**Hand-over after the visit to the university robotics laboratory**

They research formation flight indoors and want a small quadcopter drone that flies in swarms of a dozen or more. Each one must carry their own computer and fly close to walls and to its neighbours. We expect to sell about 300 a year across similar laboratories. It is a middle-priced product: cost matters, but less than steady flight and easy repair.

**Size and flight**
- At most 225 mm long, 225 mm wide and 75 mm high, ready to fly.
- At most 360 g with its pack. No payload.
- 8 minutes in the air. Climb and sink at 2 m/s, level flight at 5 m/s, with a rated draw of 180 W.
- Must hold position without satellite signals, and give their programs a forward and a downward picture.
- Must survive flying into a flat wall at 1 m/s without the blades touching anything.
- Dry use, -20 to 50 °C.

**What it must take**
- Their existing battery packs: three cells, 11.8 V, 2.5 Ah, 72 x 34 x 25 mm, 114 g, XT30 plug, 12 A lasting and 25 A briefly. Old packs grow 2 mm in length and swell 2 mm in thickness. Students change them without tools.
- Their Linux computer: 35 x 60 mm, 2 mm screws on 30 x 55 mm, 5 V at up to 2 A, with Wi-Fi. Its processor must stay under 85 °C.

**Handling**
- The flight log card and the flight controller's USB-C socket must be reachable with the aircraft closed.
- One switch on the transmitter must stop all rotors.
- Students must be able to replace whatever takes the knocks, with hand tools.

**Our side**
We build small research robots in short runs. The tooling budget covers only small moulds without moving cores, and final assembly is two technicians at a bench.

The designer's answer:

**What the brief works out to**

- Weight: at the 360 g limit each rotor holds up 0.88 N. At the 319 g this design reaches, it is 0.319 × 9.81 / 4 = 0.78 N.
- Energy: the pack holds 11.8 × 2.5 = 29.5 Wh. Using 80 % of it over 8 minutes allows 177 W on average.
- Wall: 360 g at 1 m/s carries 0.18 J, and one guard may have to take it all.
- Heat: the computer gives off up to 10 W inside a closed shell, in air of up to 50 °C.

**Fitting four rotors into 225 mm**

1. *Rotors at the corners of a 99 mm square.* With one rotor ahead, one behind and one on each side at the same spacing, the aircraft would be 140 + 2 × 50.7 = 241 mm long, with a rotor in front of the camera.
2. *Stock 3 inch, four-blade propellers.* Four-inch ones need motors about 105 mm apart. With the same margin for a guard that makes 105 + 2 × 64 = 233 mm, which is too wide. The 3 inch tips pass 24 mm apart. They reach over the body, so the lid has a flute along each side.

**Keeping walls off the blades**

3. *A guard on the outer 130° of each rotor.* Full rings of this size would overlap, because 2 × 50.7 mm is more than 99 mm. Each guard has a hub under the motor, three ribs, and a rail above the blade plane, 9.7 mm outside the tips, or 7.7 mm at its bosses.
4. *Two mouldings a guard, in PA6-GF30, welded together.* At 1,200 of each a year moulds pay, and both shapes leave a straight-pull mould. The motor's four screws also hold the guard, so a broken one comes off with a hex key.

**A body that must not ring**

5. *Tub, arms and deck are one piece, powder-printed in carbon-filled PA12.* A moulded tub would need moving cores for its side openings and undercuts. A flat plate frame would still need a separate battery box.
6. *Stiffness sizes the arms.* Full thrust of 3.1 N stresses the arm most where the thin motor pad ends, 7.8 mm from the motor's axis. The section there is 12.4 wide and 3.4 deep: 24 / 24 = 1.0 MPa. Vibration matters more. In hover the rotors turn at 13,500 rpm, which is 225 Hz. The arms therefore deepen toward the tub, and flanges under the rim, beams under the deck and webs brace their roots. The estimate puts the frame's resonances below 220 and above 265 Hz. Plain PA12, at 1.7 against 4.5 GPa, would lower the body's own frequencies to √(1.7/4.5) = 0.61 of that.

**Stacking the heavy and the hot**

7. *Pack in the belly, boards above it, computer on top.* End to end, the pack and a 40 mm board take 112 mm before any nose sensor; the whole stacked body is 116 mm long. The lid tops out at 52.3 mm.
8. *A blower under the lid's vents.* It drives outside air through a finned heat sink on the processor and out at the nose. A passive sink under a closed lid would sit in its own warm air. The estimate is 5.2 K/W.
9. *Sensors in a separate nose housing.* Both cameras and the flow and laser module are fitted at the bench, then slid in as a unit. Built into the tub, their screws would lie deep inside it.

**Changing a pack by hand**

10. *A tail door with two toes and two pinch latches.* A screwed hatch needs a tool. The bay leaves 2 mm over the pack's middle, 1 mm over its edges and 2.5 mm behind it. Foam on the door presses the pack forward. Notches in the side walls let fingers draw it out.

**Drive and power**

11. *Motors: 1505 outrunners, 4,500 rpm a volt, no gearing.* Hover needs 8.5 mN m. The motor is rated at 13 and peaks at 31 mN m, which is 15 A at 2.1 mN m an ampere. The shaft turns in two 2 x 5 x 2.5 ball bearings, and its clip passes the 3.1 N of thrust to the lower one. The pack is the limit: power rises with thrust to the power 1.5, so 25 A against 9 A in hover lifts at least about twice the weight.
12. *No main fuse that an overload could melt,* because it could cut the motors in the air. The flight controller reads the current and eases the throttles. The XT30 plug, outside the tail, isolates everything. A short in the speed controller could still start a fire, so its inlet has a 40 A fuse, beside the capacitor. The pack's brief 25 A is 25 / 40 = 63 % of that, so only a short should melt it; the rating is to be tested.
13. *The computer has its own 5 V, 3 A regulator.* The flight controller makes a separate 5 V for the receiver and flow module. The compass runs on 3.3 V, so it gets five-way plugs, which do not enter the four-way 5 V sockets.

**Making**

- Body, battery door: PA12, powder-printed and painted grey; the body in the carbon-filled grade.
- Lid, camera housing: white PA12, powder-printed. Unfilled nylon lets the Wi-Fi aerials see out.
- Guard spider, guard rail: PA6-GF30, injection moulded.
- Speed controller, flight controller, regulator, compass: FR4 boards, assembled in house.
- Heat sink: aluminium 6063, skived, faced and anodised.
- Intake seal: foam, laser-cut.
- Battery cushion, foam tapes: adhesive foam, die-cut.
- Bought: motors, balanced propellers, computer, blower, cameras, flow and laser module, receiver, aerials, fuse, warning label, connectors, grommets, screws.

**Cables**

- Three leads from each motor run down a channel in the arm and through a bore to the speed controller. They have slack enough to be soldered above the rim.
- Each signal loom has a 1 mm plug at one end or both. Camera ribbons pass a window in the deck.
- No cable crosses a turning joint.

**Assembly**

1. Melt four inserts into the body.
2. Weld the guards. Fit each motor and guard with four M2 x 8 screws from below.
3. Stick in the receiver and compass.
4. Solder the motor leads to the speed controller, lower it, and slide its tongue back into the tail. Screw in the standoffs.
5. Add the flight controller on silicone grommets.
6. Slide the regulator under the front flange and screw it down. Add the computer with its blower and heat sink.
7. Slide in the nose and drive its one screw.
8. Stick the warning label on the lid. Plug in the aerials, hook the lid and drive two screws at the tail.
9. Fit the propellers, pack and door.

For service, take off the propellers, which overhang the lid; two screws then free it. A new motor needs a soldering iron.

**Check against the brief**

- Length and width, 225 mm: met, 202.3 x 200.4 mm over the guards' bosses and rails.
- Height, 75 mm: met, 65.9 mm.
- Mass, 360 g: met, 319 g.
- 8 minutes: to be tested. Hover at about 105 W would use 80 % of the pack in 13 minutes, and a steady 12 A in 10.
- 180 W: missed as a lasting draw. 2 m/s, 5 m/s: to be tested. 180 W is 15.3 A, above the pack's lasting 12 A, so a climb must be short: after a time to be tested, the flight controller eases the throttles to 12 A, which is still above the 9 A of hover. The laboratory must be asked whether short climbs are enough; if not, it needs a stronger pack.
- Position hold and pictures: sensors fitted; the hold is to be tested.
- Swarm of a dozen: to be tested, with all radios on at once.
- Wall at 1 m/s: to be tested. It brings 0.16 J; a guard is estimated to take 0.19 J before a rib nears the blades. The guards leave gaps of about 24 mm at each side and 101 mm at the nose and tail, and the rotors are open above and below, so narrow objects, fingers and a neighbour's guard can get in. The brief asks only for a flat wall, which spans the gaps, and bars across them would still let fingers in between the ribs. The guards are therefore drawn open, but the hazard remains: a warning label on the lid tells people to keep their hands away until the rotors stop, and the instructions set a distance between neighbours, to be taken from the tested position hold. Whether that is close enough, and safe enough for people nearby, is still a question to the laboratory; if not, the guards need a mesh.
- -20 to 50 °C: to be tested, above all the pack in the cold.
- Processor under 85 °C: missed at full load. At 6 W in 50 °C air it reaches 50 + 6 × 5.2 = 81 °C; at 10 W it stays under 85 °C only up to about 33 °C. A stronger blower and a larger heat sink must bring 5.2 below (85 - 50) / 10 = 3.5 K/W, which may cost height and current.
- Packs: met for new ones and for 2 mm of growth in length. Swelling of 2 mm just fills the middle, without play, and is missed at the edges, which have 1 mm. The deck and all above it, rotors included, must rise by at least 1 mm, and a little more for play, which the height allows. That deepens the tub, so the frame's resonances have to be worked out again: the lower ones may lie only 5 Hz under the 225 Hz of hover. Changing needs no tools.
- Computer's size and screws: met, four posts on 30 x 55 mm take 2 mm screws. Its 2 A is within the regulator's 3 A, if the heat named below allows.
- Log card and USB-C with the aircraft closed: met, one in each side wall.
- One stop switch: provided through the receiver; to be tested.
- Repair: met for guards and propellers; missed for arms and motors, which a fall can break. An arm is one with the body, and a motor's leads are soldered. Arms that unscrew and leads that unplug must be designed, and the resonances worked out with them. The motor is loose while its guard is off.
- Moulds without moving cores: met, only the guards' two pieces are moulded, both under 100 mm long and pulled straight.
- Price: not costed.
- Two technicians at a bench: their hours are still to be worked out.

Two more weak spots need measuring on the first article. The regulator sits in the computer's exhaust, with an estimated 117 °C at its junction against a limit of 125 °C. The guards' stiffness changes with damp, which shifts their resonances by up to 9 %, and in a climb the rotors reach an estimated 269 Hz, close to the next resonance. One at 220 Hz could reach 220 × 1.09 = 240 Hz, past hover. The ribs must be resized to keep clear of both speeds, then proved in a vibration run.

The model that follows does not yet have the stronger cooling, the higher deck, the resized ribs or the detachable arms and motor leads. All hold up its release.

design.py (build123d, millimetres) builds the pieces and their assembly, and ends with product, the parts list, where each made piece names the folder of its shop programs. Its other words: bodies: what moves as one, the first standing still; joins: how the copies of a body hold; joints: a tree, each at 0 in the pose drawn; cables: drawn only; order: each copy with the way it comes from, and how far; show: about six seconds of the product at work; yearly: how many are made in a year; spec: the ratings, loads, sizes and flows of such a product; turn: leaves its place by turning; drives: what moves each axis; balances: it walks, flies, swims or balances. Part 1 of 2:

FILE: design.py
import functools
import math

from build123d import *

# Frame: z up from the belly, the nose toward -y; the aircraft's right side is -x.

# Rotor layout
MOTOR_XY = 49.5  # half the side of the motor square
ARM_SWEEP = 20  # of each arm, from the cross axis
PAD_TOP, PAD_T, PAD_D, PAD_RELIEF = 43, 3.4, 18.4, 5.5
MOTOR_PCD = 12  # standard motor face: four M2 on a 12 circle, here at 45 degrees to the arm
CORNERS = {"front right": (-1, -1), "front left": (1, -1), "rear left": (1, 1), "rear right": (-1, 1)}
PROP_ANGLE = {"front right": 50, "front left": 130, "rear left": 45, "rear right": 135}  # of the propeller's screws

# Body. Rows: z, half width, nose, depth of the nose's curve, its fullness, tail, depth of the tail's curve
WALL, RIM, PLAY, LEAD_IN = 1.5, 44, 0.2, 0.3
HULL = [
    (0, 19.1, -51, 6, 3.4, 53, 5),
    (8, 19.4, -55.6, 10.5, 2.9, 53.3, 5.7),
    (14, 20.1, -58.6, 14.6, 2.55, 53.6, 6.7),
    (20, 21.4, -60, 19, 2.4, 54.1, 8.5),
    (26, 23.4, -60.4, 24.5, 2.35, 54.5, 11),
    (32, 24.6, -60.7, 29.5, 2.3, 54.8, 13),
    (38, 24.9, -60.9, 32.5, 2.28, 55, 13.7),
    (RIM, 25, -61, 34, 2.25, 55, 14),
]
TAIL_FULL = 2.8  # fullness of the tail's curve
BELLY_R = 2.2
VENT = (8.8, 2.9)
VENTS = [(0, 36.6), (-11.6, 39.1), (11.6, 39.1), (-11.6, 33.7), (11.6, 33.7)]  # x, z
ARM_L, ARM_TIP_W, ARM_ROOT_W, ARM_WALL, ARM_BLEND = 38, 12, 14, 1.4, 3  # the length is measured from the motor's axis
ARM_BELLY = [(7.8, 37.9), (14, 34.9), (20, 31.7), (ARM_L, 21.6)]  # along the arm, z
ARM_EDGE, ARM_EDGE_END, VENT_EDGE = 0.5, 20, 0.3
CHANNEL_DEEP = (0.3, 2.4)  # its floor slopes from the motor's axis, near which the arm is twisted most, to the root; solid below
LEAD_BORE, LEAD_BORE_AT, LEAD_BORE_SLOPE = 3.8, (22, 0, -3.3), 26  # for the motor leads, from the channel into the tub
DECK_Z, DECK_T, DECK_END, LINTEL_TOP = 28.5, 1.2, 50, 30.2  # roof of the battery bay
DECK_TOP = DECK_Z + DECK_T
LEDGE_X, LEDGE_T = 12.5, 1  # under the deck, over the pack's edges: they back the stack's inserts and stop the door
# Bracing of the arms' roots. In carbon-filled nylon, arms and guards ring under 220 and over 265 Hz, either side of the rotors' 225 in hover
FLANGE_Z, FLANGE_X = (41.2, 43.4), 19.5  # inside the rim; the front one ties the two arms across the nose
FLANGE_FRONT = [(0, -47.5), (14, -47.5), (FLANGE_X, -42), (FLANGE_X, -31.5)]  # their inner edges
FLANGE_REAR = [(12.5, 60), (12.5, 49), (FLANGE_X, 44), (FLANGE_X, 30)]
GUIDE_H, BEAM_X, BEAM_FROM, WEB_T, WEB_TOP = 4, 15.2, 20, 1.6, 38  # beams under the deck, and webs from the wall to the computer's rear posts
RIBBON_WINDOW, RIBBON_WINDOW_Y = (26, 5.4), -34.7
USB_PORT = (13.2, 7.5)  # for a USB-C plug's body (12.35 x 6.5)
CARD_DISH, CARD_DISH_X, CARD_DISH_WALL, CARD_SLOT = (14, 5.4), -21.3, 0.8, (11.8, 1.8)  # floor of the finger dish, and the slot that guides the card

# Small screws, thread-forming, 2 x 6
SCREW_D, SCREW_L, SCREW_HEAD, SCREW_PILOT, PILOT_L, SCREW_CLEAR, BOSS_D = 2, 6, (3.5, 1.4), 1.7, 5.6, 2.4, 4.8

# Battery bay and door
PACK, PACK_Y, PACK_SPARE = (34, 72, 25), -29.2, 2.5  # the pack's sizes, its front face, and the room behind it
PACK_END = PACK_Y + PACK[1]
BAY_W, DOOR_TOP, DOOR_R, DOOR_SWING = 35, 29, 1.8, 25
NOTCH_Y, NOTCH_Z, NOTCH_H = 26, 12, 14  # finger notches in the side walls, by which the pack is drawn out
GILLS_Y, GILL_Z = (-22, -10, 2), 21  # air from the rotors enters here, runs along the pack and leaves by the notches
CUSHION, CUSHION_SET, CUSHION_Z = (24, 8, 7), 5, 16  # foam behind the pack: free size, thickness as squeezed, middle
TOE_X, TOE, TOE_HOOK, SILL_Y = 8, (6, 1.6, 1.35), 0.5, 49.7  # two toes that hook under the sill, on whose edge the door swings
LEAF_T, LEAF_Y, LEAF_ROOT = 1.6, PACK_END + PACK_SPARE, 4.5  # two upright spring leaves, pinched with about 2 N
LATCH_Z, LATCH_Y, LATCH_BARB, LATCH_RAMP = (22.5, 25.5), 49, 0.8, 3
LATCH_TRAVEL = 2  # of a leaf's tip to its stop, which draws the whole barb 0.6 clear of the jamb
PINCH_Y, PINCH_Z = 56, 21  # the tabs that are pinched to open it
LEAD_NOTCH, LEAD_NOTCH_Z = 9, 20.2  # for the pack's leads

# Lid
LID_BAND, LID_TOP, LID_WALL = 46.2, 52.3, 1.3
DOME_NOSE, DOME_SIDE, DOME_TAIL = 34, 5, 22  # how far the dome draws in from the rim
FLUTE_R, FLUTE_X, FLUTE_Z = 8, 23.6, 56.3
SCOOP_R, SCOOP_X, SCOOP_Z, SCOOP_Y = 7.6, 23.5, 54.3, -17
DISH_D, DISH_Y, DISH_DEEP = 11.4, -26, 0.3
LID_VENT_D, LID_VENT_Y, LID_VENT_PITCH = 2.4, 16, (3.7, 4.6)
LID_VENT_COLUMNS = [2, 3, 4, 4, 4, 4, 3, 2]
HOOK_X, HOOK_Y, HOOK_Z, HOOK_T, HOOK_GAP, LID_SLIDE = 22.2, -24, 42.4, 2.2, 0.3, 2.5  # hooks that slide back under ledges
LIP_Y = (10, 28)  # locating lips
SEAM, FLUTE_EDGE = 0.3, 1  # the chamfers that mark the seam, and the rounding along the flutes
RECESS_W, RECESS_DEEP = 30.6, 0.2  # in the roof, over the blower and the heat sink
LID_SCREW_X, LID_SCREW_Z, LID_SEAT_Y, LID_HEAD_Y = 9.5, 40.9, 52.4, 53.8  # two screws through the tail

# Camera housing
NOSE_W, NOSE_TOP, NOSE_R, NOSE_WALL, NOSE_GAP, CHIN_R = 32.8, 27.8, 2.6, 1.3, 0.1, 3.5
NOSE_END, NOSE_OPENING = -32, (29.6, 26.6)  # the housing's floor, and the opening that it covers
TONGUE_X, TONGUE = 10, (6, 2.2, 1.2)
TAB_W, TAB_TOP, TAB_SCREW_Z, TAB_SEAT_Y, TAB_FACE_Y = 7, 33.6, 30.3, -60.8, -62.1
LENS_Z, LENS_D, COLLAR_D, COLLAR_Y = 20.2, 8.5, 10.6, -64
FIELD_W, FIELD_DEEP = 20.6, 0.2  # shallow field above the lens
FLOW_Y, FLOW_X, LASER_X = -49.7, -5.8, 5.2
WINDOW_Y, WINDOW_L, FLOW_WINDOW_W, LASER_WINDOW_W = -50.1, 6.6, 5, 7
CAMERA_Y, CAMERA_BOARD, CAMERA_SCREW_X = -53.5, (22, 11.5, 1), 8.5
FLOW_Z, FLOW_BOARD, FLOW_BOARD_Y, FLOW_SCREW = 7, (27, 9.6, 1), -48.4, (11.4, -46.6)
DOWN_Y, DOWN_BLOCK, DOWN_BARREL, DOWN_POCKET = -38, (8.5, 8.5, 4.5), 6, 2.5  # downward camera

# Guard
RAIL_R, RAIL_W, RAIL_Z, RAIL_H, RAIL_BOSS, RAIL_BOSS_H = 49, 3.4, 63.1, 2.6, 6.5, 2.8
RIB_SPREAD, RIB_W, RIB_T, RIB_GROOVE, RIB_FOOT, RIB_R, RIB_LEAN = 65, 3.9, 2.7, 1.7, 12, 48.6, 0.9
GROOVE_DEEP, RIB_EDGE, GUARD_BLEND = (0.4, 1.3), 0.4, 1.2  # the groove runs out toward the hub, where the rib is bent most
GROOVE_LAND = 0.4  # under the boss
TENON, TENON_H, DRAFT = (3.8, 2.3), 1.6, 0.6
WELD_SHEAR, WELD_PLAY, WELD_GUIDE, WELD_WELL = 0.2, 0.05, 0.4, 0.4  # ultrasonic shear joint: interference and the guide's play a side, depths of the guide and of the well for the melt
GUARD_HUB, GUARD_HUB_R, GUARD_SINK, GUARD_PILOT, HEAD_SEAT_D = 14.8, 3.2, 0.9, 1.4, 4.2
GUARD_Z = PAD_TOP - PAD_T - RIB_T
RIB_TOP = RAIL_Z - GUARD_Z

# Motor 1505, 4500 KV; heights from its base
BASE_T, LOBE_D, TUBE_D = 2.4, 4.2, 6.4
BELL_D, BELL_Z, RING_H, RING_T, CAP_H, PROP_SEAT, SEAT_D, BELL_HUB = 18.3, 5.1, 5.8, 0.45, 1.7, 13.5, 8, 2.9
STATOR_D, STATOR_Z, STATOR_H, TEETH, MAGNETS, AIR_GAP = 15, 5.2, 5, 9, 12, 0.2
SHAFT_D, SHAFT_NOSE, BEARING_D, BEARING_H, BEARING_Z = 2, 4, 5, 2.5, (0.6, 7.7)  # two 2 x 5 x 2.5 ball bearings
SLEEVE_D, SLEEVE_FROM, SLEEVE_SLOPE, SLEEVE_L = 2.9, (6.6, 0, 2.9), 19, 9.5

# Propeller, a stock 3 inch one, bought balanced; heights from its seat. Standard hub: 1.5 bore, two M2 screws 5 apart
BLADES, HUB_D, HUB_H, PROP_BORE, PROP_SCREWS, PROP_HOLE = 4, 9.4, 5.3, 1.5, 5, 2.2
HUB_CORE = (2.7, 2.1, 3.6)  # radius, diameter and depth of the two pockets
BLADE = [  # radius, leading edge y and z, trailing edge y and z, thickness
    (3, 2.0, 4.3, -2.0, 0.8, 1.6),
    (8.5, 3.9, 4.7, -4.3, -0.4, 1.5),
    (14, 5.1, 4.8, -5.7, -1.5, 1.3),
    (20, 5.6, 4.6, -5.9, -1.4, 1.1),
    (26, 5.6, 4.0, -5.3, -0.8, 0.95),
    (32, 5.0, 3.0, -4.2, -0.4, 0.75),
    (37.4, 3.3, 1.6, -3.2, -0.4, 0.45),
]
BLADE_EDGE, BLADE_CAMBER = 0.2, 0.04

STACK_PITCH, STACK_BOARD, BOARD_T, FC_T, BOARD_R = 30.5, 40, 1.6, 1.2, 3
ESC_Z, STANDOFF = 31.4, (4, 4, 4, 3.2)  # the standoff: across flats, height, length of the stud, depth of the thread
GROMMET_D, GROMMET_NECK, GROMMET_BORE, GROMMET_FLANGE = 6.4, 4, 3, 1  # flanges as squeezed, from 1.25
SLEEVE_BORE, SLEEVE_FLANGE = 2.2, (5, 0.3)  # of the sleeve in each grommet
INSERT = (3, 3)  # M2 heat-set insert: its hole and its length
ESC_TOP = ESC_Z + BOARD_T
FC_Z = ESC_TOP + STANDOFF[1] + GROMMET_FLANGE
FC_TOP = FC_Z + FC_T
STACK_SCREW_HEAD = (4, 1.6)  # ISO 7045 M2; the heads stay 1.8 under the computer
USB_SOCKET, USB_MOUTH = (8.94, 7.35, 3.3), (8.34, 2.56, 6.2)  # standard USB-C receptacle; its shell stays 1.4 under the computer
USB_X, USB_Z = STACK_BOARD / 2 - 3.7, FC_TOP + USB_SOCKET[2] / 2
PHASE_X, PHASE_PITCH, PHASE_HOLE = 18, 4, 1.6  # the motor leads' holes, six down each side
INLET_W, INLET_END, INLET_R, ESC_SLIDE, ESC_TILT = 20, 54.6, 1.5, 4.2, 1.5  # the speed controller's inlet tongue, which is slid back into a slot in the tail
FEED_HOLES = [(9.7, -17.9), (6.3, -17.9)]  # to the regulator: plus, minus
SOCKET_IN = 3.4  # from a board's edge to the middle of a socket's footprint
ESC_PORT_X, PORT_X, LINK_X = -5.6, 6.6, -7.5
REGULATOR, REGULATOR_Y, REGULATOR_SCREW, REGULATOR_HOLE = (36, 16), -46.6, (11, 4.8), 2.2
REGULATOR_CHAMFER = 6  # the board fills the nose, for its copper is the converter's only heat sink
REGULATOR_SLIDE = 7.7  # forward, under the flange
REGULATOR_WIRE_X, REGULATOR_WIRE_Y = 11.6, (-5.4, -2)  # inlet at +x, outlet at -x: plus, minus
COMPUTER, COMPUTER_Z, COMPUTER_HOLES = (35, 60, 1.2), 43.9, (30, 55)
COMPUTER_TOP = COMPUTER_Z + COMPUTER[2]
SOC, SOC_Y, BOND_T, MEMORY, MEMORY_Y = (15, 15, 1.2), -8, 0.1, (15, 11, 0.9), (9, 22)
FOAM_TAPE, PAD_CORNER = (10, 11, 1), 1
CAMERA_PORT_X, COAX_X, COAX_Y = 8.3, 13, -20
SERVICE_PORT_Y, SERVICE_PORT_H, SERVICE_PLUG = (-12.5, -3.5), 2.8, (11, 8.5)  # the computer's USB and video sockets, and the largest body of a micro-USB or micro-HDMI plug
BLOWER, BLOWER_R, BLOWER_EYE, TAPE_T = (30, 30, 4), 12, 19, 0.5  # under the lid's vents, taped to the memory chips; it blows forward through the heat sink
BLOWER_Z = COMPUTER_TOP + MEMORY[2] + TAPE_T
SEAL_T, SEAL_WINDOW, SEAL_R = 1, (26, 20), 7  # foam between blower and lid, squeezed to 0.7, so that only outside air is drawn in
SINK_FINS, SINK_FIN_T, SINK_PITCH, SINK_FIN_H, SINK_BASE, SINK_L = 28, 0.2, 0.8, 3.5, 0.8, 17
SINK_W = (SINK_FINS - 1) * SINK_PITCH + SINK_FIN_T
SINK_Y, SINK_Z = LID_VENT_Y - BLOWER[1] / 2 - SINK_L / 2, COMPUTER_TOP + SOC[2] + BOND_T  # it butts on the blower's mouth
FIN_COVER_T = 0.1  # tape over the fins, which keeps the air between them
COMPASS, COMPASS_X, COMPASS_Z = (14, 13, 1), 2.2, 14.5  # on the bulkhead, away from the power leads
AERIAL, AERIAL_X, AERIAL_Y, AERIAL_Z, AERIAL_TILT = (7, 20, 0.3), 5, -39, 48.9, 8  # on two flats in the lid's nose
LABEL, LABEL_Y = (26, 14, 0.1), -6  # the warning, on the lid's flat roof ahead of the vents
RECEIVER, RECEIVER_X, RECEIVER_Y, RECEIVER_Z = (11, 16, 1), 16.2, 39, DECK_TOP + FOAM_TAPE[2]
XT30, XT30_Y, XT30_PINS, XT30_GRIP = (10.2, 9, 5.2), 47.4, 5, 6.5  # standard XT30 power plug: minus at its cut corners, plus at its square end
XT30_Z, XT30_PIN_Y, XT30_LUG = ESC_TOP + XT30[2] / 2, -4.1, (5.5, 5.9)  # pins and fixing lugs, from the socket's back
XT30_PIN_HOLE, XT30_LUG_HOLE, CAPACITOR_HOLE = 1.9, 1, 0.8
POWER_WIRE, MOTOR_WIRE, FEED_WIRE, SIGNAL_WIRE = 2.2, 1.1, 1.2, 0.7
CAPACITOR, CAPACITOR_Y, CAPACITOR_PINS = (8, 11.5), 36, 3.5
FUSE, FUSE_AT = (3.1, 10.1, 3.1), (-7.5, 40.5)  # in the plus line, on the inlet tongue beside the capacitor
CARD, CARD_SOCKET, CARD_SOCKET_X, CARD_X = (15, 11, 0.8), (11.4, 12, 1.4), -13.5, -15.8  # standard microSD card
CARD_Z = FC_Z - CARD_SOCKET[2] / 2
PLUG_GRIP = 0.02  # by which plugs and the card are tight in their sockets

UP = (Align.CENTER, Align.CENTER, Align.MIN)
DOWN = (Align.CENTER, Align.CENTER, Align.MAX)
SIDES = (-1, 1)
STACK_POSTS = [(sx * STACK_PITCH / 2, sy * STACK_PITCH / 2) for sx, sy in CORNERS.values()]
COMPUTER_POSTS = [(sx * COMPUTER_HOLES[0] / 2, sy * COMPUTER_HOLES[1] / 2) for sx, sy in CORNERS.values()]
AERIAL_PLACES = [Location((s * AERIAL_X, AERIAL_Y, AERIAL_Z), (AERIAL_TILT, 0, 0)) for s in SIDES]
REGULATOR_POSTS = [(s * REGULATOR_SCREW[0], REGULATOR_Y + REGULATOR_SCREW[1]) for s in SIDES]


def level(z):
    return Plane.XY.offset(z)


def across(y):
    """A plane square to the length of the body: its x is x, its y is z, and it looks forward."""
    return Plane.XZ.offset(-y)


def block(x0, x1, y0, y1, z0, z1):
    """A box between two corners."""
    return Solid.make_box(abs(x1 - x0), abs(y1 - y0), abs(z1 - z0), Plane((min(x0, x1), min(y0, y1), min(z0, z1))))


def motor_place(corner):
    """On the pad under a motor, with x along the arm toward the body."""
    sx, sy = CORNERS[corner]
    return Location((sx * MOTOR_XY, sy * MOTOR_XY, PAD_TOP), (0, 0, (180 if sx > 0 else 0) + sx * sy * ARM_SWEEP))


def rotor_place(corner):
    sx, sy = CORNERS[corner]
    return Location((sx * MOTOR_XY, sy * MOTOR_XY, PAD_TOP), (0, 0, PROP_ANGLE[corner]))


def phase_row(sx, sy, phase):
    """The y of a motor lead's hole in the speed controller."""
    return PHASE_PITCH * (1.5 * sy + sx * (1 - phase))


def motor_holes():
    return PolarLocations(MOTOR_PCD / 2, 4, 45)


def plan(z, half, nose, nose_depth, full, tail, tail_depth, inset=0.0):
    """The body's outline at one height: straight sides between two superellipses."""
    def end(y, depth, power, way):
        turns = [math.radians(a) for a in (0, 9, 25, 45, 65, 90, 115, 135, 155, 171, 180)]
        radii = [(abs(math.cos(t)) ** power + abs(math.sin(t)) ** power) ** (-1 / power) for t in turns]
        return [Vector(way * (half - inset) * r * math.cos(t), y + way * ((depth - inset) * r * math.sin(t) - depth), z) for t, r in zip(turns, radii)]

    front, back = end(nose, nose_depth, full, -1), end(tail, tail_depth, TAIL_FULL, 1)
    with BuildLine() as outline:
        Spline(*front, tangents=((0, -1, 0), (0, 1, 0)), tangent_scalars=(1, 1))
        Line(front[-1], back[0])
        Spline(*back, tangents=((0, 1, 0), (0, -1, 0)), tangent_scalars=(1, 1))
        Line(back[-1], front[0])
    return Face(outline.wire())


@functools.cache
def hull(inset=0.0, floor=0.0, edge=BELLY_R):
    """The tub as a solid, drawn in by inset, from floor to the rim, with its lower edge rounded."""
    def low(turn):
        z = floor + edge * (1 - math.cos(math.radians(turn))) * (turn > 10)
        return plan(*[a + (b - a) * z / HULL[1][0] for a, b in zip(*HULL[:2])], inset=inset + edge * (1 - math.sin(math.radians(turn))))

    with BuildPart() as tub:
        loft([low(turn) for turn in (10, 30, 50, 70, 90)])
        loft([low(90), *[plan(*row, inset=inset) for row in HULL[1:]]])
    return tub.part


def room():
    """The inside of the tub."""
    return hull(WALL, WALL, BELLY_R - WALL)


def lead_bore_way():
    return Vector(math.cos(math.radians(LEAD_BORE_SLOPE)), 0, -math.sin(math.radians(LEAD_BORE_SLOPE)))


@functools.cache
def arm():
    """One arm about its motor's axis, running along +x with its top on z = 0."""
    with BuildPart() as beam:
        with BuildSketch() as top:
            Polygon((0, -ARM_TIP_W / 2), (ARM_L, -ARM_ROOT_W / 2), (ARM_L, ARM_ROOT_W / 2), (0, ARM_TIP_W / 2), align=None)
            Circle(PAD_D / 2)
            fillet(top.vertices().filter_by(lambda v: 1 < v.X < PAD_D / 2), 5)
        blank = extrude(amount=ARM_BELLY[-1][1] - PAD_TOP)
        fillet(beam.edges().group_by(Axis.Z)[-1].sort_by(Axis.X)[:-1], ARM_EDGE)
        add(split(blank, Plane((ARM_EDGE_END, 0, 0), z_dir=(1, 0, -8)), mode=Mode.PRIVATE))  # the rounding runs out before the root's blend
        with BuildSketch(Plane.XZ):
            with BuildLine():
                belly = Spline(*[(s, z - PAD_TOP) for s, z in ARM_BELLY])
                Polyline(belly @ 1, (ARM_L, 1), (-PAD_D, 1), (-PAD_D, -PAD_T), (ARM_BELLY[0][0], -PAD_T), belly @ 0)
            make_face()
        extrude(amount=PAD_D, both=True, mode=Mode.INTERSECT)
        start, tip, root = PAD_D / 2 + 1.5, ARM_TIP_W / 2 - ARM_WALL, ARM_ROOT_W / 2 - ARM_WALL
        with BuildSketch(Plane((0, 0, -CHANNEL_DEEP[0]), x_dir=(ARM_L, 0, CHANNEL_DEEP[0] - CHANNEL_DEEP[1]), z_dir=(CHANNEL_DEEP[1] - CHANNEL_DEEP[0], 0, ARM_L))) as channel:
            Polygon((start, -tip), (ARM_L, -root), (ARM_L, root), (start, tip), align=None)
            fillet(channel.vertices().group_by(Axis.X)[0], 3)
        extrude(amount=CHANNEL_DEEP[1] + 1, mode=Mode.SUBTRACT)
        Cylinder(PAD_RELIEF / 2, 2 * PAD_T, align=DOWN, mode=Mode.SUBTRACT)  # clears the shaft's clip
        with motor_holes():
            Cylinder(SCREW_CLEAR / 2, 2 * PAD_T, align=DOWN, mode=Mode.SUBTRACT)
    return beam.part


def card_dish(wall=0.0):
    """The finger dish round the log card; with wall, what stands inside the tub behind it."""
    with BuildPart() as dish:
        for depth, up, down in ((0, 0, 0), (4, 1.6, 4)):
            with BuildSketch(Plane.YZ.offset(CARD_DISH_X + wall - depth)):
                with Locations((0, CARD_Z - 0.7 + (up - down) / 2)):
                    RectangleRounded(CARD_DISH[0] + 2 * (depth + wall), CARD_DISH[1] + up + down + 2 * wall, 2 + depth / 2)
        loft()
    return dish.part


@functools.cache
def body_fittings():
    """Deck, battery bay, bracing and posts, clipped to the middle of the wall."""
    with BuildPart() as inside:
        add(block(-30, 30, -70, 60, DECK_Z, DECK_TOP))
        with BuildSketch(level(DECK_Z)):
            with Locations((0, RIBBON_WINDOW_Y)):
                RectangleRounded(*RIBBON_WINDOW, 1.5)
        extrude(amount=DECK_T, mode=Mode.SUBTRACT)
        add(block(-30, 30, NOSE_END + PLAY, PACK_Y, 1, DECK_Z))  # bulkhead that the pack bears on
        add(block(-30, 30, DECK_END - DECK_T, 60, DECK_TOP, LINTEL_TOP))
        add(block(-30, 30, LID_SEAT_Y, 60, LID_SCREW_Z - BOSS_D / 2 - 0.6, RIM))  # bridges the power socket, and takes the lid's screws
        for s in SIDES:
            add(block(s * BAY_W / 2, s * (BAY_W / 2 + 1.2), PACK_Y - 2, PACK_END, DECK_Z - GUIDE_H, DECK_Z))  # guide rails
            add(block(s * LEDGE_X, s * (BAY_W / 2 + 1.2), PACK_Y - 2, DECK_END, DECK_Z - LEDGE_T, DECK_Z))
            add(block(s * BEAM_X, s * 26, -70, PACK_Y, DECK_Z - GUIDE_H, DECK_Z))  # beams under the arms' roots
            add(block(s * BAY_W / 2, s * 26, BEAM_FROM, PACK_END, DECK_Z - GUIDE_H, DECK_Z))
            add(block(s * BAY_W / 2, s * 26, PACK_END, DECK_END, LATCH_Z[1] + 1, DECK_Z))
            add(block(s * COMPUTER_HOLES[0] / 2, s * 26, (COMPUTER_HOLES[1] - WEB_T) / 2, (COMPUTER_HOLES[1] + WEB_T) / 2, DECK_TOP, WEB_TOP))
            add(block(s * BAY_W / 2, s * 26, LATCH_Y + 0.1, 56, NOTCH_Z + NOTCH_H / 2 - 1, DECK_Z))  # jambs for the door's latches
            add(block(s * (HOOK_X - 1.2), s * 26, HOOK_Y, HOOK_Y + 4, HOOK_Z, RIM))  # ledges for the lid's hooks
        with BuildSketch(level(FLANGE_Z[0])):
            Polygon(*FLANGE_FRONT[::-1], (0, -70), (26, -70), (26, FLANGE_FRONT[-1][1]), align=None)
            Polygon(*FLANGE_REAR, (26, FLANGE_REAR[-1][1]), (26, 60), align=None)
            mirror(about=Plane.YZ)
        extrude(amount=FLANGE_Z[1] - FLANGE_Z[0])
        add(card_dish(CARD_DISH_WALL))
        add(hull(WALL / 2, WALL / 2, BELLY_R - WALL / 2), mode=Mode.INTERSECT)
        with BuildSketch(level(DECK_TOP)):
            with Locations(*STACK_POSTS):
                Circle(INSERT[0] + 0.2)
        extrude(amount=ESC_Z - DECK_TOP)
        with Locations(*[(x, y, ESC_Z) for x, y in REGULATOR_POSTS]):
            Cylinder(BOSS_D / 2, PILOT_L - 0.6, align=DOWN)
        with Locations(*[(x, y, DECK_TOP) for x, y in COMPUTER_POSTS]):
            Cone(BOSS_D / 2 + 0.5, BOSS_D / 2, COMPUTER_Z - DECK_TOP, align=UP)
    return inside.part


def usb_way():
    """The way of a USB-C plug to the flight controller, across the seam of body and lid."""
    with BuildPart() as way:
        with BuildSketch(Plane.YZ.offset(21)):
            with Locations((0, USB_Z)):
                RectangleRounded(*USB_PORT, 1)
        extrude(amount=5)
    return way.part


def make_body():
    blends = []
    with BuildPart() as body:
        for corner in CORNERS:
            with Locations(motor_place(corner)):
                add(arm())
        add(hull())
        roots = body.edges().filter_by(lambda e: e.bounding_box().size.Z > 12 and abs(e.bounding_box().max.Z - PAD_TOP) < 0.1)
        for sx, sy in CORNERS.values():  # the arms' outer walls blend into the tub
            walls = roots.filter_by(lambda e: sx * e.center().X > 0 and sy * e.center().Y > 0).sort_by(Axis.Y)
            blends += [walls[0], walls[-1]]
        fillet(blends, ARM_BLEND)
        fillet(body.edges().filter_by(GeomType.CIRCLE).filter_by_position(Axis.Z, PAD_TOP - PAD_T - 0.1, PAD_TOP - PAD_T + 0.1).filter_by(lambda e: abs(e.radius - PAD_D / 2) < 0.01), ARM_EDGE)
        chamfer(body.edges().group_by(Axis.Z)[-1], SEAM)
        add(room(), mode=Mode.SUBTRACT)
        with BuildSketch(across(PACK_END)):  # the door's opening
            with Locations((0, WALL)):
                RectangleRounded(BAY_W, DOOR_TOP - WALL, DOOR_R, align=(Align.CENTER, Align.MIN))
        extrude(amount=-15, mode=Mode.SUBTRACT)
        add(body_fittings())
        add(block(-BAY_W / 2, BAY_W / 2, DECK_END, 60, DECK_Z - LEDGE_T - 1, DOOR_TOP), mode=Mode.SUBTRACT)  # rebate that stops the door
        with BuildSketch(across(-50)):
            with Locations(*VENTS):
                SlotOverall(*VENT)
        extrude(amount=15, mode=Mode.SUBTRACT)
        skin = body.faces().filter_by(lambda f: len(f.inner_wires()) == len(VENTS)).sort_by(SortBy.AREA)[-1]
        chamfer(skin.inner_wires().edges(), VENT_EDGE)
        with BuildSketch(*[Plane(motor_place(corner) * Plane(LEAD_BORE_AT, z_dir=lead_bore_way()).location) for corner in CORNERS]):
            Circle(LEAD_BORE / 2)
        extrude(amount=11.5, both=True, mode=Mode.SUBTRACT)
        # Nose: the opening, the slots for the tongues and the boss for the housing's screw
        add(block(-NOSE_OPENING[0] / 2, NOSE_OPENING[0] / 2, -70, NOSE_END, -1, NOSE_OPENING[1]), mode=Mode.SUBTRACT)
        add(block(-NOSE_W / 2 - PLAY, NOSE_W / 2 + PLAY, -70, NOSE_END + PLAY, -1, CHIN_R + 0.7), mode=Mode.SUBTRACT)
        with Locations(*[(s * TONGUE_X, NOSE_END, WALL) for s in SIDES]):
            Box(TONGUE[0] + 2 * LEAD_IN, 6, TONGUE[2] + 2 * PLAY, align=UP, mode=Mode.SUBTRACT)
        with BuildSketch(across(TAB_SEAT_Y)):
            with Locations((0, TAB_SCREW_Z)):
                Circle(BOSS_D / 2)
        extrude(amount=-PILOT_L)
        with BuildSketch(across(TAB_SEAT_Y)):
            with Locations((0, TAB_SCREW_Z)):
                Circle(SCREW_PILOT / 2)
        extrude(amount=-PILOT_L, mode=Mode.SUBTRACT)
        # Tail: undercut slots for the door's toes, the speed controller's tongue with its power socket, and the lid's screws
        with BuildSketch(*[Plane.YZ.offset(s * TOE_X) for s in SIDES]):
            front, undercut = SILL_Y - TOE[1] - 0.5, TOE_HOOK * WALL / TOE[2]
            Polygon((front, 0), (SILL_Y + undercut, 0), (SILL_Y, WALL), (front, WALL), align=None)
        extrude(amount=TOE[0] / 2 + LEAD_IN, both=True, mode=Mode.SUBTRACT)
        with BuildSketch(across(LID_SEAT_Y - 1)):
            with Locations((0, ESC_Z + BOARD_T / 2)):
                Rectangle(INLET_W + 2 * LEAD_IN, BOARD_T + 2 * PLAY)
            with Locations((0, LINTEL_TOP)):
                Rectangle(2 * XT30_LUG[0] + 2, XT30_Z - LINTEL_TOP, align=(Align.CENTER, Align.MIN))
            with Locations((0, XT30_Z)):
                Rectangle(XT30[0] + 2 * LEAD_IN, XT30[2] + 2 * LEAD_IN)
        extrude(amount=-5, mode=Mode.SUBTRACT)
        for diameter, start in ((SCREW_CLEAR, LID_SEAT_Y), (SCREW_HEAD[0] + 0.7, LID_HEAD_Y)):
            with BuildSketch(across(start)):
                with Locations(*[(s * LID_SCREW_X, LID_SCREW_Z) for s in SIDES]):
                    Circle(diameter / 2)
            extrude(amount=-4, mode=Mode.SUBTRACT)
        # Side walls: USB-C plug, a dip in the rim for the computer's plugs, log card, and the battery bay's notches and gills
        add(usb_way(), mode=Mode.SUBTRACT)
        with BuildSketch(Plane.YZ.offset(COMPUTER[0] / 2)):
            with Locations(*[(y, COMPUTER_TOP + SERVICE_PORT_H / 2) for y in SERVICE_PORT_Y]):
                RectangleRounded(*[size + 2 * LEAD_IN for size in SERVICE_PLUG], 1)
        extrude(amount=10, mode=Mode.SUBTRACT)
        add(card_dish(), mode=Mode.SUBTRACT)
        with BuildSketch(Plane.YZ.offset(CARD_DISH_X)):
            with Locations((0, CARD_Z)):
                Rectangle(*CARD_SLOT)
        extrude(amount=CARD_DISH_WALL, mode=Mode.SUBTRACT)
        with BuildSketch(Plane.YZ):
            with Locations((NOTCH_Y, NOTCH_Z)):
                SlotOverall(60, NOTCH_H, align=(Align.MIN, Align.CENTER))
            with Locations(*[(y, GILL_Z) for y in GILLS_Y]):
                SlotOverall(*VENT)
        extrude(amount=30, both=True, mode=Mode.SUBTRACT)
        # Holes in the posts: M2 heat-set inserts under the stack, pilots for the small screws
        with Locations(*[(x, y, ESC_Z) for x, y in STACK_POSTS]):
            Cylinder(INSERT[0] / 2, INSERT[1] + 0.2, align=DOWN, mode=Mode.SUBTRACT)  # blind, to keep metal off the pack
            Cone(INSERT[0] / 2, INSERT[0] / 2 + LEAD_IN, LEAD_IN, align=DOWN, mode=Mode.SUBTRACT)
        with Locations(*[(x, y, ESC_Z) for x, y in REGULATOR_POSTS], *[(x, y, COMPUTER_Z) for x, y in COMPUTER_POSTS]):
            Cylinder(SCREW_PILOT / 2, PILOT_L, align=DOWN, mode=Mode.SUBTRACT)
    return body.part


def make_battery_door():
    """A piece of the tail's skin: its toes hook under the sill, and it swings shut and latches on two leaves."""
    half, foot = BAY_W / 2 - LEAD_IN, WALL + PLAY
    leaf = half - LEAF_T
    with BuildPart() as fittings:
        add(block(-CUSHION[0] / 2, CUSHION[0] / 2, PACK_END + CUSHION_SET, 56, CUSHION_Z - CUSHION[1] / 2, CUSHION_Z + CUSHION[1] / 2))  # pusher
        add(block(-half, half, PACK_END + CUSHION_SET, 56, foot, LEAF_ROOT))
        for s in SIDES:
            add(block(s * (CUSHION[0] / 2 - 1), s * half, LEAF_Y, 56, foot, LEAF_ROOT))
            add(block(s * (CUSHION[0] / 2 - 1), s * (leaf - LATCH_TRAVEL), PACK_END + CUSHION_SET, 56, LEAF_ROOT, CUSHION_Z))  # ties the leaf's root to the pusher
            add(block(s * leaf, s * half, LEAF_Y, 56, LEAF_ROOT, LATCH_Z[1]))
            add(block(s * CUSHION[0] / 2, s * half, DECK_END + 0.5, 56, LATCH_Z[1] + 0.6, DOOR_TOP))  # stops against the ledge's end
        add(hull(WALL / 2, WALL / 2, BELLY_R - WALL / 2), mode=Mode.INTERSECT)
    with BuildPart() as door:
        add(hull())
        add(room(), mode=Mode.SUBTRACT)
        add(fittings.part)
        with BuildSketch(across(LEAF_Y)):
            with Locations((0, foot)):
                RectangleRounded(2 * half, DOOR_TOP - LEAD_IN - foot, DOOR_R - PLAY, align=(Align.CENTER, Align.MIN))
            with Locations((0, LEAD_NOTCH_Z)):
                RectangleRounded(LEAD_NOTCH, 20, 2, align=(Align.CENTER, Align.MIN), mode=Mode.SUBTRACT)
            for s in SIDES:  # the slots that free the leaves, and stop them when they are pinched
                with Locations((s * (leaf - LATCH_TRAVEL / 2), LEAF_ROOT)):
                    SlotOverall(LATCH_Z[1] + 0.6 - LEAF_ROOT, LATCH_TRAVEL, rotation=90, align=(Align.MIN, Align.CENTER), mode=Mode.SUBTRACT)
                with Locations((s * half, LATCH_Z[1] + 0.6)):
                    Rectangle(2 * (LEAF_T + LATCH_TRAVEL), 0.6, align=(Align.CENTER, Align.MAX), mode=Mode.SUBTRACT)
                with Locations((s * (leaf - LATCH_TRAVEL / 2), LATCH_Z[1])):
                    Rectangle(LATCH_TRAVEL, LATCH_TRAVEL, align=(Align.CENTER, Align.MAX), mode=Mode.SUBTRACT)
        extrude(amount=-15, mode=Mode.INTERSECT)
        with BuildSketch(Plane.YZ):  # the heel is cut away, so that the toes stay down while the door swings
            Polygon((SILL_Y, WALL), (SILL_Y + 6, WALL), (SILL_Y + 6, WALL + 6 * math.tan(math.radians(DOOR_SWING))), align=None)
        extrude(amount=BAY_W, both=True, mode=Mode.SUBTRACT)
        with BuildSketch(level(LATCH_Z[0])):
            barb, ramp = BAY_W / 2 + LATCH_BARB, LATCH_Y - 0.5 - LATCH_RAMP
            Polygon((half, ramp), (barb, LATCH_Y - 0.5), (barb, LATCH_Y), (half, LATCH_Y), align=None)
            mirror(about=Plane.YZ)
        extrude(amount=LATCH_Z[1] - LATCH_Z[0])
        with BuildSketch(level(PINCH_Z)) as tabs:
            Polygon((leaf, LATCH_Y), (half, LATCH_Y), (half, PINCH_Y), (leaf, PINCH_Y), align=None)
            fillet(tabs.vertices().group_by(Axis.Y)[-1], 0.5)
            mirror(about=Plane.YZ)
        extrude(amount=LATCH_Z[1] - PINCH_Z)
        with BuildSketch(*[Plane.YZ.offset(s * TOE_X) for s in SIDES]):
            back, tip = SILL_Y - 0.1, WALL - TOE[2]
            Polygon((back - TOE[1], foot), (back - TOE[1], WALL - LEAD_IN), (back - TOE[1] + TOE_HOOK, tip), (back + TOE_HOOK, tip), (back, WALL), (back, foot), align=None)
        extrude(amount=TOE[0] / 2, both=True)
    return door.part


@functools.cache
def dome(inset=0.0):
    """The lid as a solid, drawn in by inset: a band on the rim, a dome, a flute along each side and a scoop by each front rotor."""
    _, half, nose, nose_depth, full, tail, tail_depth = HULL[-1]
    with BuildPart() as cover:
        extrude(plan(*HULL[-1], inset=inset), LID_BAND - RIM - inset, dir=(0, 0, 1))
        loft([plan(LID_BAND - inset + (LID_TOP - LID_BAND) * (1 - (1 - u) ** 2) / 0.99, half - DOME_SIDE * u * u, nose + DOME_NOSE * u, nose_depth * (1 - 0.6 * u), full + u,
                   tail - DOME_TAIL * u * u - u, tail_depth * (1 - 0.5 * u), inset=inset) for u in (0, 0.15, 0.3, 0.45, 0.6, 0.75, 0.9)])
        for s in SIDES:
            with Locations((s * FLUTE_X, 0, FLUTE_Z)):
                Cylinder(FLUTE_R + inset, 140, rotation=(90, 0, 0), mode=Mode.SUBTRACT)
            with BuildSketch(level(SCOOP_Z)):
                with Locations((s * SCOOP_X, SCOOP_Y - 30)):
                    SlotCenterToCenter(60, 2 * (SCOOP_R + inset), rotation=90)
                split(bisect_by=Plane.YZ.offset(s * SCOOP_X))
            revolve(axis=Axis((s * SCOOP_X, 0, SCOOP_Z), (0, 1, 0)), mode=Mode.SUBTRACT)
    return cover.part


def make_lid():
    side = HULL[-1][1] - WALL - PLAY
    with BuildPart() as lugs:  # for the two screws, rooted in the dome
        with BuildSketch(level(RIM)) as lug:
            with Locations(*[(s * LID_SCREW_X, LID_SEAT_Y) for s in SIDES]):
                Rectangle(BOSS_D, PILOT_L, align=(Align.CENTER, Align.MAX))
        extrude(amount=LID_TOP - RIM)
        add(dome(LID_WALL / 2), mode=Mode.INTERSECT)
        extrude(lug.sketch, LID_SCREW_Z - BOSS_D / 2 - RIM)
    with BuildPart() as flats:  # for the aerials
        with Locations(*[place * Pos(0, 0, AERIAL[2]) for place in AERIAL_PLACES]):
            Box(AERIAL[0] + 0.4, AERIAL[1] + 0.4, 3, align=UP)
        add(dome(LID_WALL / 2), mode=Mode.INTERSECT)
    with BuildPart() as lid:
        add(dome())
        fillet(lid.edges().filter_by(Axis.Y).filter_by_position(Axis.Z, LID_TOP - 0.01, LID_TOP + 0.01).sort_by(SortBy.LENGTH)[-2:], FLUTE_EDGE)
        chamfer(lid.faces().sort_by(Axis.Z)[0].edges(), SEAM)
        add(dome(LID_WALL), mode=Mode.SUBTRACT)
        with BuildSketch(level(LID_TOP - LID_WALL + RECESS_DEEP)):
            with Locations((0, LID_VENT_Y + LID_SLIDE / 2)):
                RectangleRounded(RECESS_W, BLOWER[1] + LID_SLIDE + 2 * LEAD_IN, 1)
            with Locations((0, SINK_Y)):
                RectangleRounded(SINK_W + 2, SINK_L + 2, 1)
        extrude(amount=-1, mode=Mode.SUBTRACT)
        with BuildSketch(level(LID_TOP - 3)):
            for k, count in enumerate(LID_VENT_COLUMNS):
                with Locations(((k - (len(LID_VENT_COLUMNS) - 1) / 2) * LID_VENT_PITCH[0], LID_VENT_Y)):
                    with GridLocations(0, LID_VENT_PITCH[1], 1, count):
                        Circle(LID_VENT_D / 2)
        extrude(amount=4, mode=Mode.SUBTRACT)
        with Locations((0, DISH_Y, LID_TOP - DISH_DEEP)):
            Cylinder(DISH_D / 2, 1, align=UP, mode=Mode.SUBTRACT)
        add(usb_way(), mode=Mode.SUBTRACT)
        add([lugs.part, flats.part])
        # Hooks, locating lips and pilot holes
        for s in SIDES:
            add(block(s * (HOOK_X - 1.1), s * side, HOOK_Y - 4, HOOK_Y - 0.4, HOOK_Z - HOOK_GAP - HOOK_T, LID_BAND))
            add(block(s * (HOOK_X - 1.1), s * side, HOOK_Y - 1, HOOK_Y + LID_SLIDE - 0.5, HOOK_Z - HOOK_GAP - HOOK_T, HOOK_Z - HOOK_GAP))
            add(block(s * (side - 1.2), s * side, *LIP_Y, RIM - 1.8, LID_BAND + 0.8))
            add(block(s * (side - 1.2), s * (side + 1), *LIP_Y, RIM + 0.3, LID_BAND + 0.8))
        with BuildSketch(across(LID_SEAT_Y)):
            with Locations(*[(s * LID_SCREW_X, LID_SCREW_Z) for s in SIDES]):
                Circle(SCREW_PILOT / 2)
        extrude(amount=PILOT_L, mode=Mode.SUBTRACT)
    return lid.part


def make_camera_housing():
    outside = -NOSE_WALL - NOSE_GAP
    with BuildPart() as field:
        with BuildSketch(across(-50)):
            with Locations((0, LENS_Z)):
                RectangleRounded(FIELD_W, 20, NOSE_R, align=(Align.CENTER, Align.MIN))
        extrude(amount=20)
        add(hull(outside + FIELD_DEEP, 0, CHIN_R), mode=Mode.SUBTRACT)
    with BuildPart() as bosses:  # for the camera and the flow module
        with BuildSketch(across(CAMERA_Y)):
            with Locations(*[(s * CAMERA_SCREW_X, LENS_Z) for s in SIDES]):
                Circle(BOSS_D / 2)
        extrude(amount=10)
        with Locations(*[(s * FLOW_SCREW[0], FLOW_SCREW[1], 1) for s in SIDES]):
            Cylinder(BOSS_D / 2, FLOW_Z - 1, align=UP)
        add(hull(outside / 2, 0.7, CHIN_R - 0.7), mode=Mode.INTERSECT)
    with BuildPart() as housing:
        add(hull(outside, 0, CHIN_R))
        with BuildSketch(across(NOSE_END)) as face:
            Polygon((-NOSE_W / 2, -1), (NOSE_W / 2, -1), (NOSE_W / 2, NOSE_TOP), (-NOSE_W / 2, NOSE_TOP), align=None)
            fillet(face.vertices().group_by(Axis.Y)[-1], NOSE_R)
            with Locations((0, TAB_TOP)):
                RectangleRounded(TAB_W, 12, NOSE_R, align=(Align.CENTER, Align.MAX))
        extrude(amount=40, mode=Mode.INTERSECT)
        add(field.part, mode=Mode.SUBTRACT)
        with BuildSketch(across(COLLAR_Y)):
            with Locations((0, LENS_Z)):
                Circle(COLLAR_D / 2)
        extrude(amount=-6)
        fillet(housing.faces().sort_by(Axis.Y)[0].edges(), 0.4)
        with BuildSketch(across(TAB_FACE_Y)):
            with Locations((0, TAB_SCREW_Z)):
                Circle(SCREW_HEAD[0] / 2)
        extrude(amount=-1)
        add(hull(-NOSE_GAP, WALL, CHIN_R - NOSE_WALL), mode=Mode.SUBTRACT)
        add(block(-TAB_W, TAB_W, TAB_SEAT_Y, -55, NOSE_TOP - 0.2, TAB_TOP + 1), mode=Mode.SUBTRACT)
        add(bosses.part)
        with BuildSketch(across(COLLAR_Y)):
            with Locations((0, LENS_Z)):
                Circle(LENS_D / 2 + PLAY)
            with Locations((0, TAB_SCREW_Z)):
                Circle(SCREW_CLEAR / 2)
        extrude(amount=-7, mode=Mode.SUBTRACT)
        # Pocket of the downward camera, tongues and pilot holes
        with BuildSketch(level(WALL)):
            with Locations((0, DOWN_Y)):
                Rectangle(DOWN_BLOCK[0] + 2.4, DOWN_BLOCK[1] + 2.4)
                Rectangle(DOWN_BLOCK[0] + 2 * PLAY, DOWN_BLOCK[1] + 2 * PLAY, mode=Mode.SUBTRACT)
        extrude(amount=DOWN_POCKET)
        chamfer(housing.faces().filter_by_position(Axis.Z, WALL + DOWN_POCKET, WALL + DOWN_POCKET).filter_by(Plane.XY)[0].inner_wires()[0].edges(), LEAD_IN)
        for s in SIDES:
            add(block(s * (TONGUE_X - TONGUE[0] / 2), s * (TONGUE_X + TONGUE[0] / 2), NOSE_END - 4, NOSE_END + TONGUE[1], WALL, WALL + TONGUE[2]))
        with BuildSketch(across(CAMERA_Y)):
            with Locations(*[(s * CAMERA_SCREW_X, LENS_Z) for s in SIDES]):
                Circle(SCREW_PILOT / 2)
        extrude(amount=PILOT_L, mode=Mode.SUBTRACT)
        with Locations(*[(s * FLOW_SCREW[0], FLOW_SCREW[1], FLOW_Z) for s in SIDES]):
            Cylinder(SCREW_PILOT / 2, PILOT_L, align=DOWN, mode=Mode.SUBTRACT)
        # Windows of the flow sensor, the laser and the downward camera
        with BuildSketch():
            with Locations((FLOW_X, WINDOW_Y)):
                SlotOverall(WINDOW_L, FLOW_WINDOW_W, rotation=90)
            with Locations((LASER_X, WINDOW_Y)):
                RectangleRounded(LASER_WINDOW_W, WINDOW_L, 2)
            with Locations((0, DOWN_Y)):
                Circle(DOWN_BARREL / 2 + PLAY)
        extrude(amount=4, mode=Mode.SUBTRACT)
    return housing.part


def rib_line(foot, top):
    """A rib's centre line in its own plane, moved outward by foot at the hub and by top at the rail."""
    z, r = RIB_T / 2 - foot, RIB_R + top
    return Bezier((RIB_FOOT, z), (RIB_FOOT + 0.76 * (r - RIB_FOOT), z), (r - RIB_LEAN, RIB_TOP - 0.68 * (RIB_TOP - z)), (r, RIB_TOP))


def rib_places(radius=0.0):
    return PolarLocations(radius, 3, 180 - RIB_SPREAD, 2 * RIB_SPREAD, endpoint=True)

def rib_strip(inner, outer, root, foot_width, draft, top):
    """A strip between two of a rib's lines, its sides drafted from foot_width at z = 0."""
    with BuildPart() as strip:
        with BuildSketch(Plane.XZ):
            with BuildLine():
                upper, lower = rib_line(*inner), rib_line(outer, outer)
                Line(upper @ 1, lower @ 1)
                Polyline(upper @ 0, (root, (upper @ 0).Y), (root, (lower @ 0).Y), lower @ 0)
            make_face()
        extrude(amount=RIB_W, both=True)
        with BuildSketch(Plane.YZ):
            low, high = (foot_width / 2 + z * math.tan(math.radians(draft)) for z in (-3, top))
            Polygon((-low, -3), (low, -3), (high, top), (-high, top), align=None)
        extrude(amount=2 * RIB_R, mode=Mode.INTERSECT)
    return strip.part


def make_guard_spider():
    """About the motor's axis, open toward +x, its underside on z = 0: a hub and three grooved ribs."""
    with BuildPart() as rib:
        add(rib_strip((-RIB_T / 2, -RIB_T / 2), RIB_T / 2, 0, RIB_W, DRAFT, RIB_TOP + 1))
        fillet(rib.edges().filter_by(lambda e: e.length > 2 * RIB_W), RIB_EDGE)
        add(rib_strip([RIB_T / 2 - deep for deep in GROOVE_DEEP], RIB_T, RIB_FOOT - 2, RIB_GROOVE, -DRAFT, RIB_TOP - GROOVE_LAND), mode=Mode.SUBTRACT)
        with BuildSketch(level(RIB_TOP)):  # tenon for the rail
            with Locations((RIB_R, 0)):
                SlotOverall(*TENON, rotation=90)
        extrude(amount=TENON_H)
        chamfer(rib.edges().group_by(Axis.Z)[-1], LEAD_IN)
    with BuildPart() as spider:
        with BuildSketch() as hub:
            RectangleRounded(GUARD_HUB, GUARD_HUB, GUARD_HUB_R)
            corners = hub.vertices()
            with rib_places():
                Rectangle(RIB_FOOT, RIB_W - 0.2, align=(Align.MIN, Align.CENTER))
            fillet([v for v in hub.vertices() if Vector(v).length < RIB_FOOT and all(v.distance(c) > 0.01 for c in corners)], GUARD_BLEND)
        extrude(amount=RIB_T)
        fillet(spider.edges().group_by(Axis.Z)[0], RIB_EDGE)
        with rib_places():
            add(rib.part)
        Cylinder(PAD_RELIEF / 2 - PLAY, RIB_T + GUARD_PILOT, align=UP)  # pilot in the pad's hole
        chamfer(spider.edges().filter_by_position(Axis.Z, RIB_T + GUARD_PILOT, RIB_T + GUARD_PILOT), LEAD_IN)
        Cone(1.4, 1.3, RIB_T + GUARD_PILOT, align=UP, mode=Mode.SUBTRACT)
        with motor_holes():
            Cylinder(SCREW_CLEAR / 2, RIB_T, align=UP, mode=Mode.SUBTRACT)
            Cylinder(HEAD_SEAT_D / 2, GUARD_SINK, align=UP, mode=Mode.SUBTRACT)
    return spider.part


def make_guard_rail():
    """About the motor's axis, the undersides of its three bosses on z = 0."""
    with BuildPart() as rail:
        with BuildSketch(level(RAIL_BOSS_H)) as bow:
            SlotArc(CenterArc((0, 0), RAIL_R, 180 - RIB_SPREAD, 2 * RIB_SPREAD, mode=Mode.PRIVATE), RAIL_W)
            with rib_places(RIB_R):
                Circle(RAIL_BOSS / 2)
            fillet(bow.vertices().filter_by(lambda v: abs(abs(Vector(v).length - RAIL_R) - RAIL_W / 2) < 0.001), GUARD_BLEND)
        extrude(amount=-RAIL_H)
        fillet(rail.edges().filter_by(Plane.XY), 0.5)
        with rib_places(RIB_R):
            Cone(RAIL_BOSS / 2 - 0.7, RAIL_BOSS / 2 - 0.55, RAIL_BOSS_H - RAIL_H, align=UP)
        # Mortises as moulded: each tenon stands in the guide, on the step, and melts its way 1.1 further until the boss meets the rib
        for wider, depth in ((WELD_PLAY, WELD_GUIDE), (-WELD_SHEAR, TENON_H + WELD_WELL)):
            with BuildSketch():
                with rib_places(RIB_R):
                    SlotOverall(TENON[0] + 2 * wider, TENON[1] + 2 * wider, rotation=90)
            extrude(amount=depth, mode=Mode.SUBTRACT)
    return rail.part


# Boards, each bare with its underside on z = 0, heat sink and foam pads

def bare_board(size, thickness, corner, holes=(), hole=0.0):
    with BuildPart() as board:
        with BuildSketch():
            RectangleRounded(*size, corner)
            if holes:
                with Locations(*holes):
                    Circle(hole / 2, mode=Mode.SUBTRACT)
        extrude(amount=thickness)
    return board.part


def make_speed_controller_board():
    with BuildPart() as board:
        with BuildSketch() as outline:
            RectangleRounded(STACK_BOARD, STACK_BOARD, BOARD_R)
            Rectangle(INLET_W, INLET_END, align=(Align.CENTER, Align.MIN))
            fillet(outline.vertices().filter_by(lambda v: abs(v.X) < INLET_W / 2 + 1), INLET_R)
            with Locations(*STACK_POSTS):
                Circle(SCREW_CLEAR / 2, mode=Mode.SUBTRACT)
            with Locations(*[(sx * PHASE_X, phase_row(sx, sy, phase)) for sx, sy in CORNERS.values() for phase in range(3)]):
                Circle(PHASE_HOLE / 2, mode=Mode.SUBTRACT)
            for y, pitch, hole in ((XT30_Y + XT30_PIN_Y, XT30_PINS, XT30_PIN_HOLE), (XT30_Y + XT30_LUG[1], 2 * XT30_LUG[0], XT30_LUG_HOLE), (CAPACITOR_Y, CAPACITOR_PINS, CAPACITOR_HOLE)):
                with Locations((0, y)), GridLocations(pitch, 0, 2, 1):
                    Circle(hole / 2, mode=Mode.SUBTRACT)
        extrude(amount=BOARD_T)
    return board.part


def make_flight_controller_board():
    return bare_board((STACK_BOARD, STACK_BOARD), FC_T, BOARD_R, STACK_POSTS, GROMMET_NECK)


def make_regulator_board():
    with BuildPart() as board:
        with BuildSketch() as outline:
            Rectangle(*REGULATOR)
            chamfer(outline.vertices().group_by(Axis.Y)[0], REGULATOR_CHAMFER)
            fillet(outline.vertices(), 2)
            with Locations(*[(x, y - REGULATOR_Y) for x, y in REGULATOR_POSTS]):
                Circle(REGULATOR_HOLE / 2, mode=Mode.SUBTRACT)
        extrude(amount=BOARD_T)
    return board.part


def make_compass_board():
    return bare_board(COMPASS[:2], COMPASS[2], 1.5)


def make_heat_sink():
    """Skived fins along y."""
    with BuildPart() as sink:
        with BuildSketch(Plane.XZ):
            Rectangle(SINK_W, SINK_BASE, align=(Align.CENTER, Align.MIN))
            with GridLocations(SINK_PITCH, 0, SINK_FINS, 1):
                Rectangle(SINK_FIN_T, SINK_BASE + SINK_FIN_H, align=(Align.CENTER, Align.MIN))
        extrude(amount=SINK_L / 2, both=True)
    return sink.part


def blower_outline():
    with BuildSketch() as case:
        Rectangle(*BLOWER[:2])
        fillet(case.vertices().group_by(Axis.Y)[-1], BLOWER_R)
    return case.sketch


def make_intake_seal():
    outline = blower_outline()
    with BuildPart() as seal:
        with BuildSketch():
            add(outline)
            RectangleRounded(*SEAL_WINDOW, SEAL_R, mode=Mode.SUBTRACT)
        extrude(amount=SEAL_T)
    return seal.part


def flat_pad(size):
    with BuildPart() as pad:
        with BuildSketch():
            RectangleRounded(*size[:2], PAD_CORNER)
        extrude(amount=size[2])
    return pad.part


def make_battery_cushion():
    return flat_pad(CUSHION)


def make_foam_tape():
    return flat_pad(FOAM_TAPE)


# The propellers, bought

def blade_lines(row):
    """Upper and lower face of one blade section, each from the trailing to the leading edge."""
    r, lead_y, lead_z, trail_y, trail_z, thick = row
    lines = []
    for side in (1, -1):
        points = []
        for u in (0, 0.2, 0.4, 0.6, 0.75, 0.88, 0.96, 1):
            camber = trail_z + u * (lead_z - trail_z) + BLADE_CAMBER * (lead_y - trail_y) * 4 * u * (1 - u)
            depth = BLADE_EDGE + (thick - BLADE_EDGE) * abs(math.sin(math.pi * u ** 1.6)) ** 0.7
            points.append(Vector(r, trail_y + u * (lead_y - trail_y), camber + side * depth / 2))
        lines.append(points)
    return lines


@functools.cache
def make_propeller_ccw():
    sections = []
    for row in BLADE:
        upper, lower = blade_lines(row)
        with BuildLine() as aerofoil:
            Spline(*upper)
            Line(upper[-1], lower[-1])
            Spline(*lower[::-1])
            Line(lower[0], upper[0])
        sections.append(Face(aerofoil.wire()))
    with BuildPart() as blade:
        loft(sections)
    with BuildPart() as propeller:
        with BuildSketch(level(HUB_H / 2)):
            Circle(HUB_D / 2)
        extrude(amount=HUB_H / 2, both=True, taper=DRAFT)
        with PolarLocations(0, BLADES):
            add(blade.part)
        with BuildSketch(level(HUB_H)):
            with PolarLocations(PROP_SCREWS / 2, 2):
                Circle(PROP_HOLE / 2)
        extrude(amount=-HUB_H, taper=-DRAFT, mode=Mode.SUBTRACT)
        Cylinder(PROP_BORE / 2 + 0.01, HUB_H, align=UP, mode=Mode.SUBTRACT)
        with BuildSketch():  # cored out from below
            with PolarLocations(HUB_CORE[0], 2, 90):
                Circle(HUB_CORE[1] / 2)
        extrude(amount=HUB_CORE[2], taper=DRAFT, mode=Mode.SUBTRACT)
    return propeller.part


def make_propeller_cw():
    with BuildPart() as propeller:
        add(mirror(make_propeller_ccw(), Plane.XZ, mode=Mode.PRIVATE))
    return propeller.part



def ring(outside, bore, z, height):
    with BuildPart() as part:
        with BuildSketch(level(z)):
            Circle(outside / 2)
            Circle(bore / 2, mode=Mode.SUBTRACT)
        extrude(amount=height)
    return part.part


def make_motor_base():
    with BuildPart() as base:
        with BuildSketch():
            Circle(TUBE_D / 2 + 0.8)
            for turn in (45, -45):
                SlotCenterToCenter(MOTOR_PCD, LOBE_D, rotation=turn)
            with motor_holes():
                Circle(SCREW_D / 2, mode=Mode.SUBTRACT)
        extrude(amount=BASE_T)
        Cylinder(TUBE_D / 2 + 0.3, STATOR_Z, align=UP)
        Cylinder(TUBE_D / 2, STATOR_Z + STATOR_H, align=UP)
        Cylinder(BEARING_D / 2 - 0.4, PROP_SEAT, align=UP, mode=Mode.SUBTRACT)
        Cylinder(BEARING_D / 2, BEARING_Z[0] + BEARING_H, align=UP, mode=Mode.SUBTRACT)
        with Locations((0, 0, BEARING_Z[1])):
            Cylinder(BEARING_D / 2, BEARING_H, align=UP, mode=Mode.SUBTRACT)
    return base.part


def make_motor_stator():
    with BuildPart() as stator:
        with BuildSketch(level(STATOR_Z)):
            Circle(STATOR_D / 2)
            Circle(STATOR_D / 2 - 0.6, mode=Mode.SUBTRACT)
            with PolarLocations(STATOR_D / 2, TEETH, 180 / TEETH):
                Rectangle(2, 1.1, mode=Mode.SUBTRACT)
            with PolarLocations(STATOR_D / 2 - 2.3, TEETH):
                Rectangle(4, 1.3)
            Circle(TUBE_D / 2 + 0.8)
            Circle(TUBE_D / 2, mode=Mode.SUBTRACT)
        extrude(amount=STATOR_H)
    return stator.part


def make_motor_winding():
    with BuildPart() as coil:
        with BuildSketch(Plane.YZ.offset(TUBE_D / 2 + 1)):
            with Locations((0, STATOR_Z + STATOR_H / 2)):
                RectangleRounded(2.9, STATOR_H + 2.2, 1.2)
                Rectangle(1.3, STATOR_H, mode=Mode.SUBTRACT)
        extrude(amount=2.5)
    with BuildPart() as winding:
        with PolarLocations(0, TEETH):
            add(coil.part)
        add(ring(TUBE_D + 3.4, TUBE_D + 1.6, STATOR_Z - 1.3, 0.7))  # the phase links under the coils
    return winding.part


def sleeve_way():
    return Vector(math.cos(math.radians(SLEEVE_SLOPE)), 0, -math.sin(math.radians(SLEEVE_SLOPE)))


def make_motor_lead_sleeve():
    with BuildPart() as sleeve:
        with BuildSketch(Plane(Vector(SLEEVE_FROM) - sleeve_way() * 2, z_dir=sleeve_way())):
            Circle(SLEEVE_D / 2)
        extrude(amount=SLEEVE_L + 2)
        add(block(TUBE_D / 2 + 1.4, 30, -3, 3, -5, STATOR_Z - 1.3), mode=Mode.INTERSECT)
    return sleeve.part
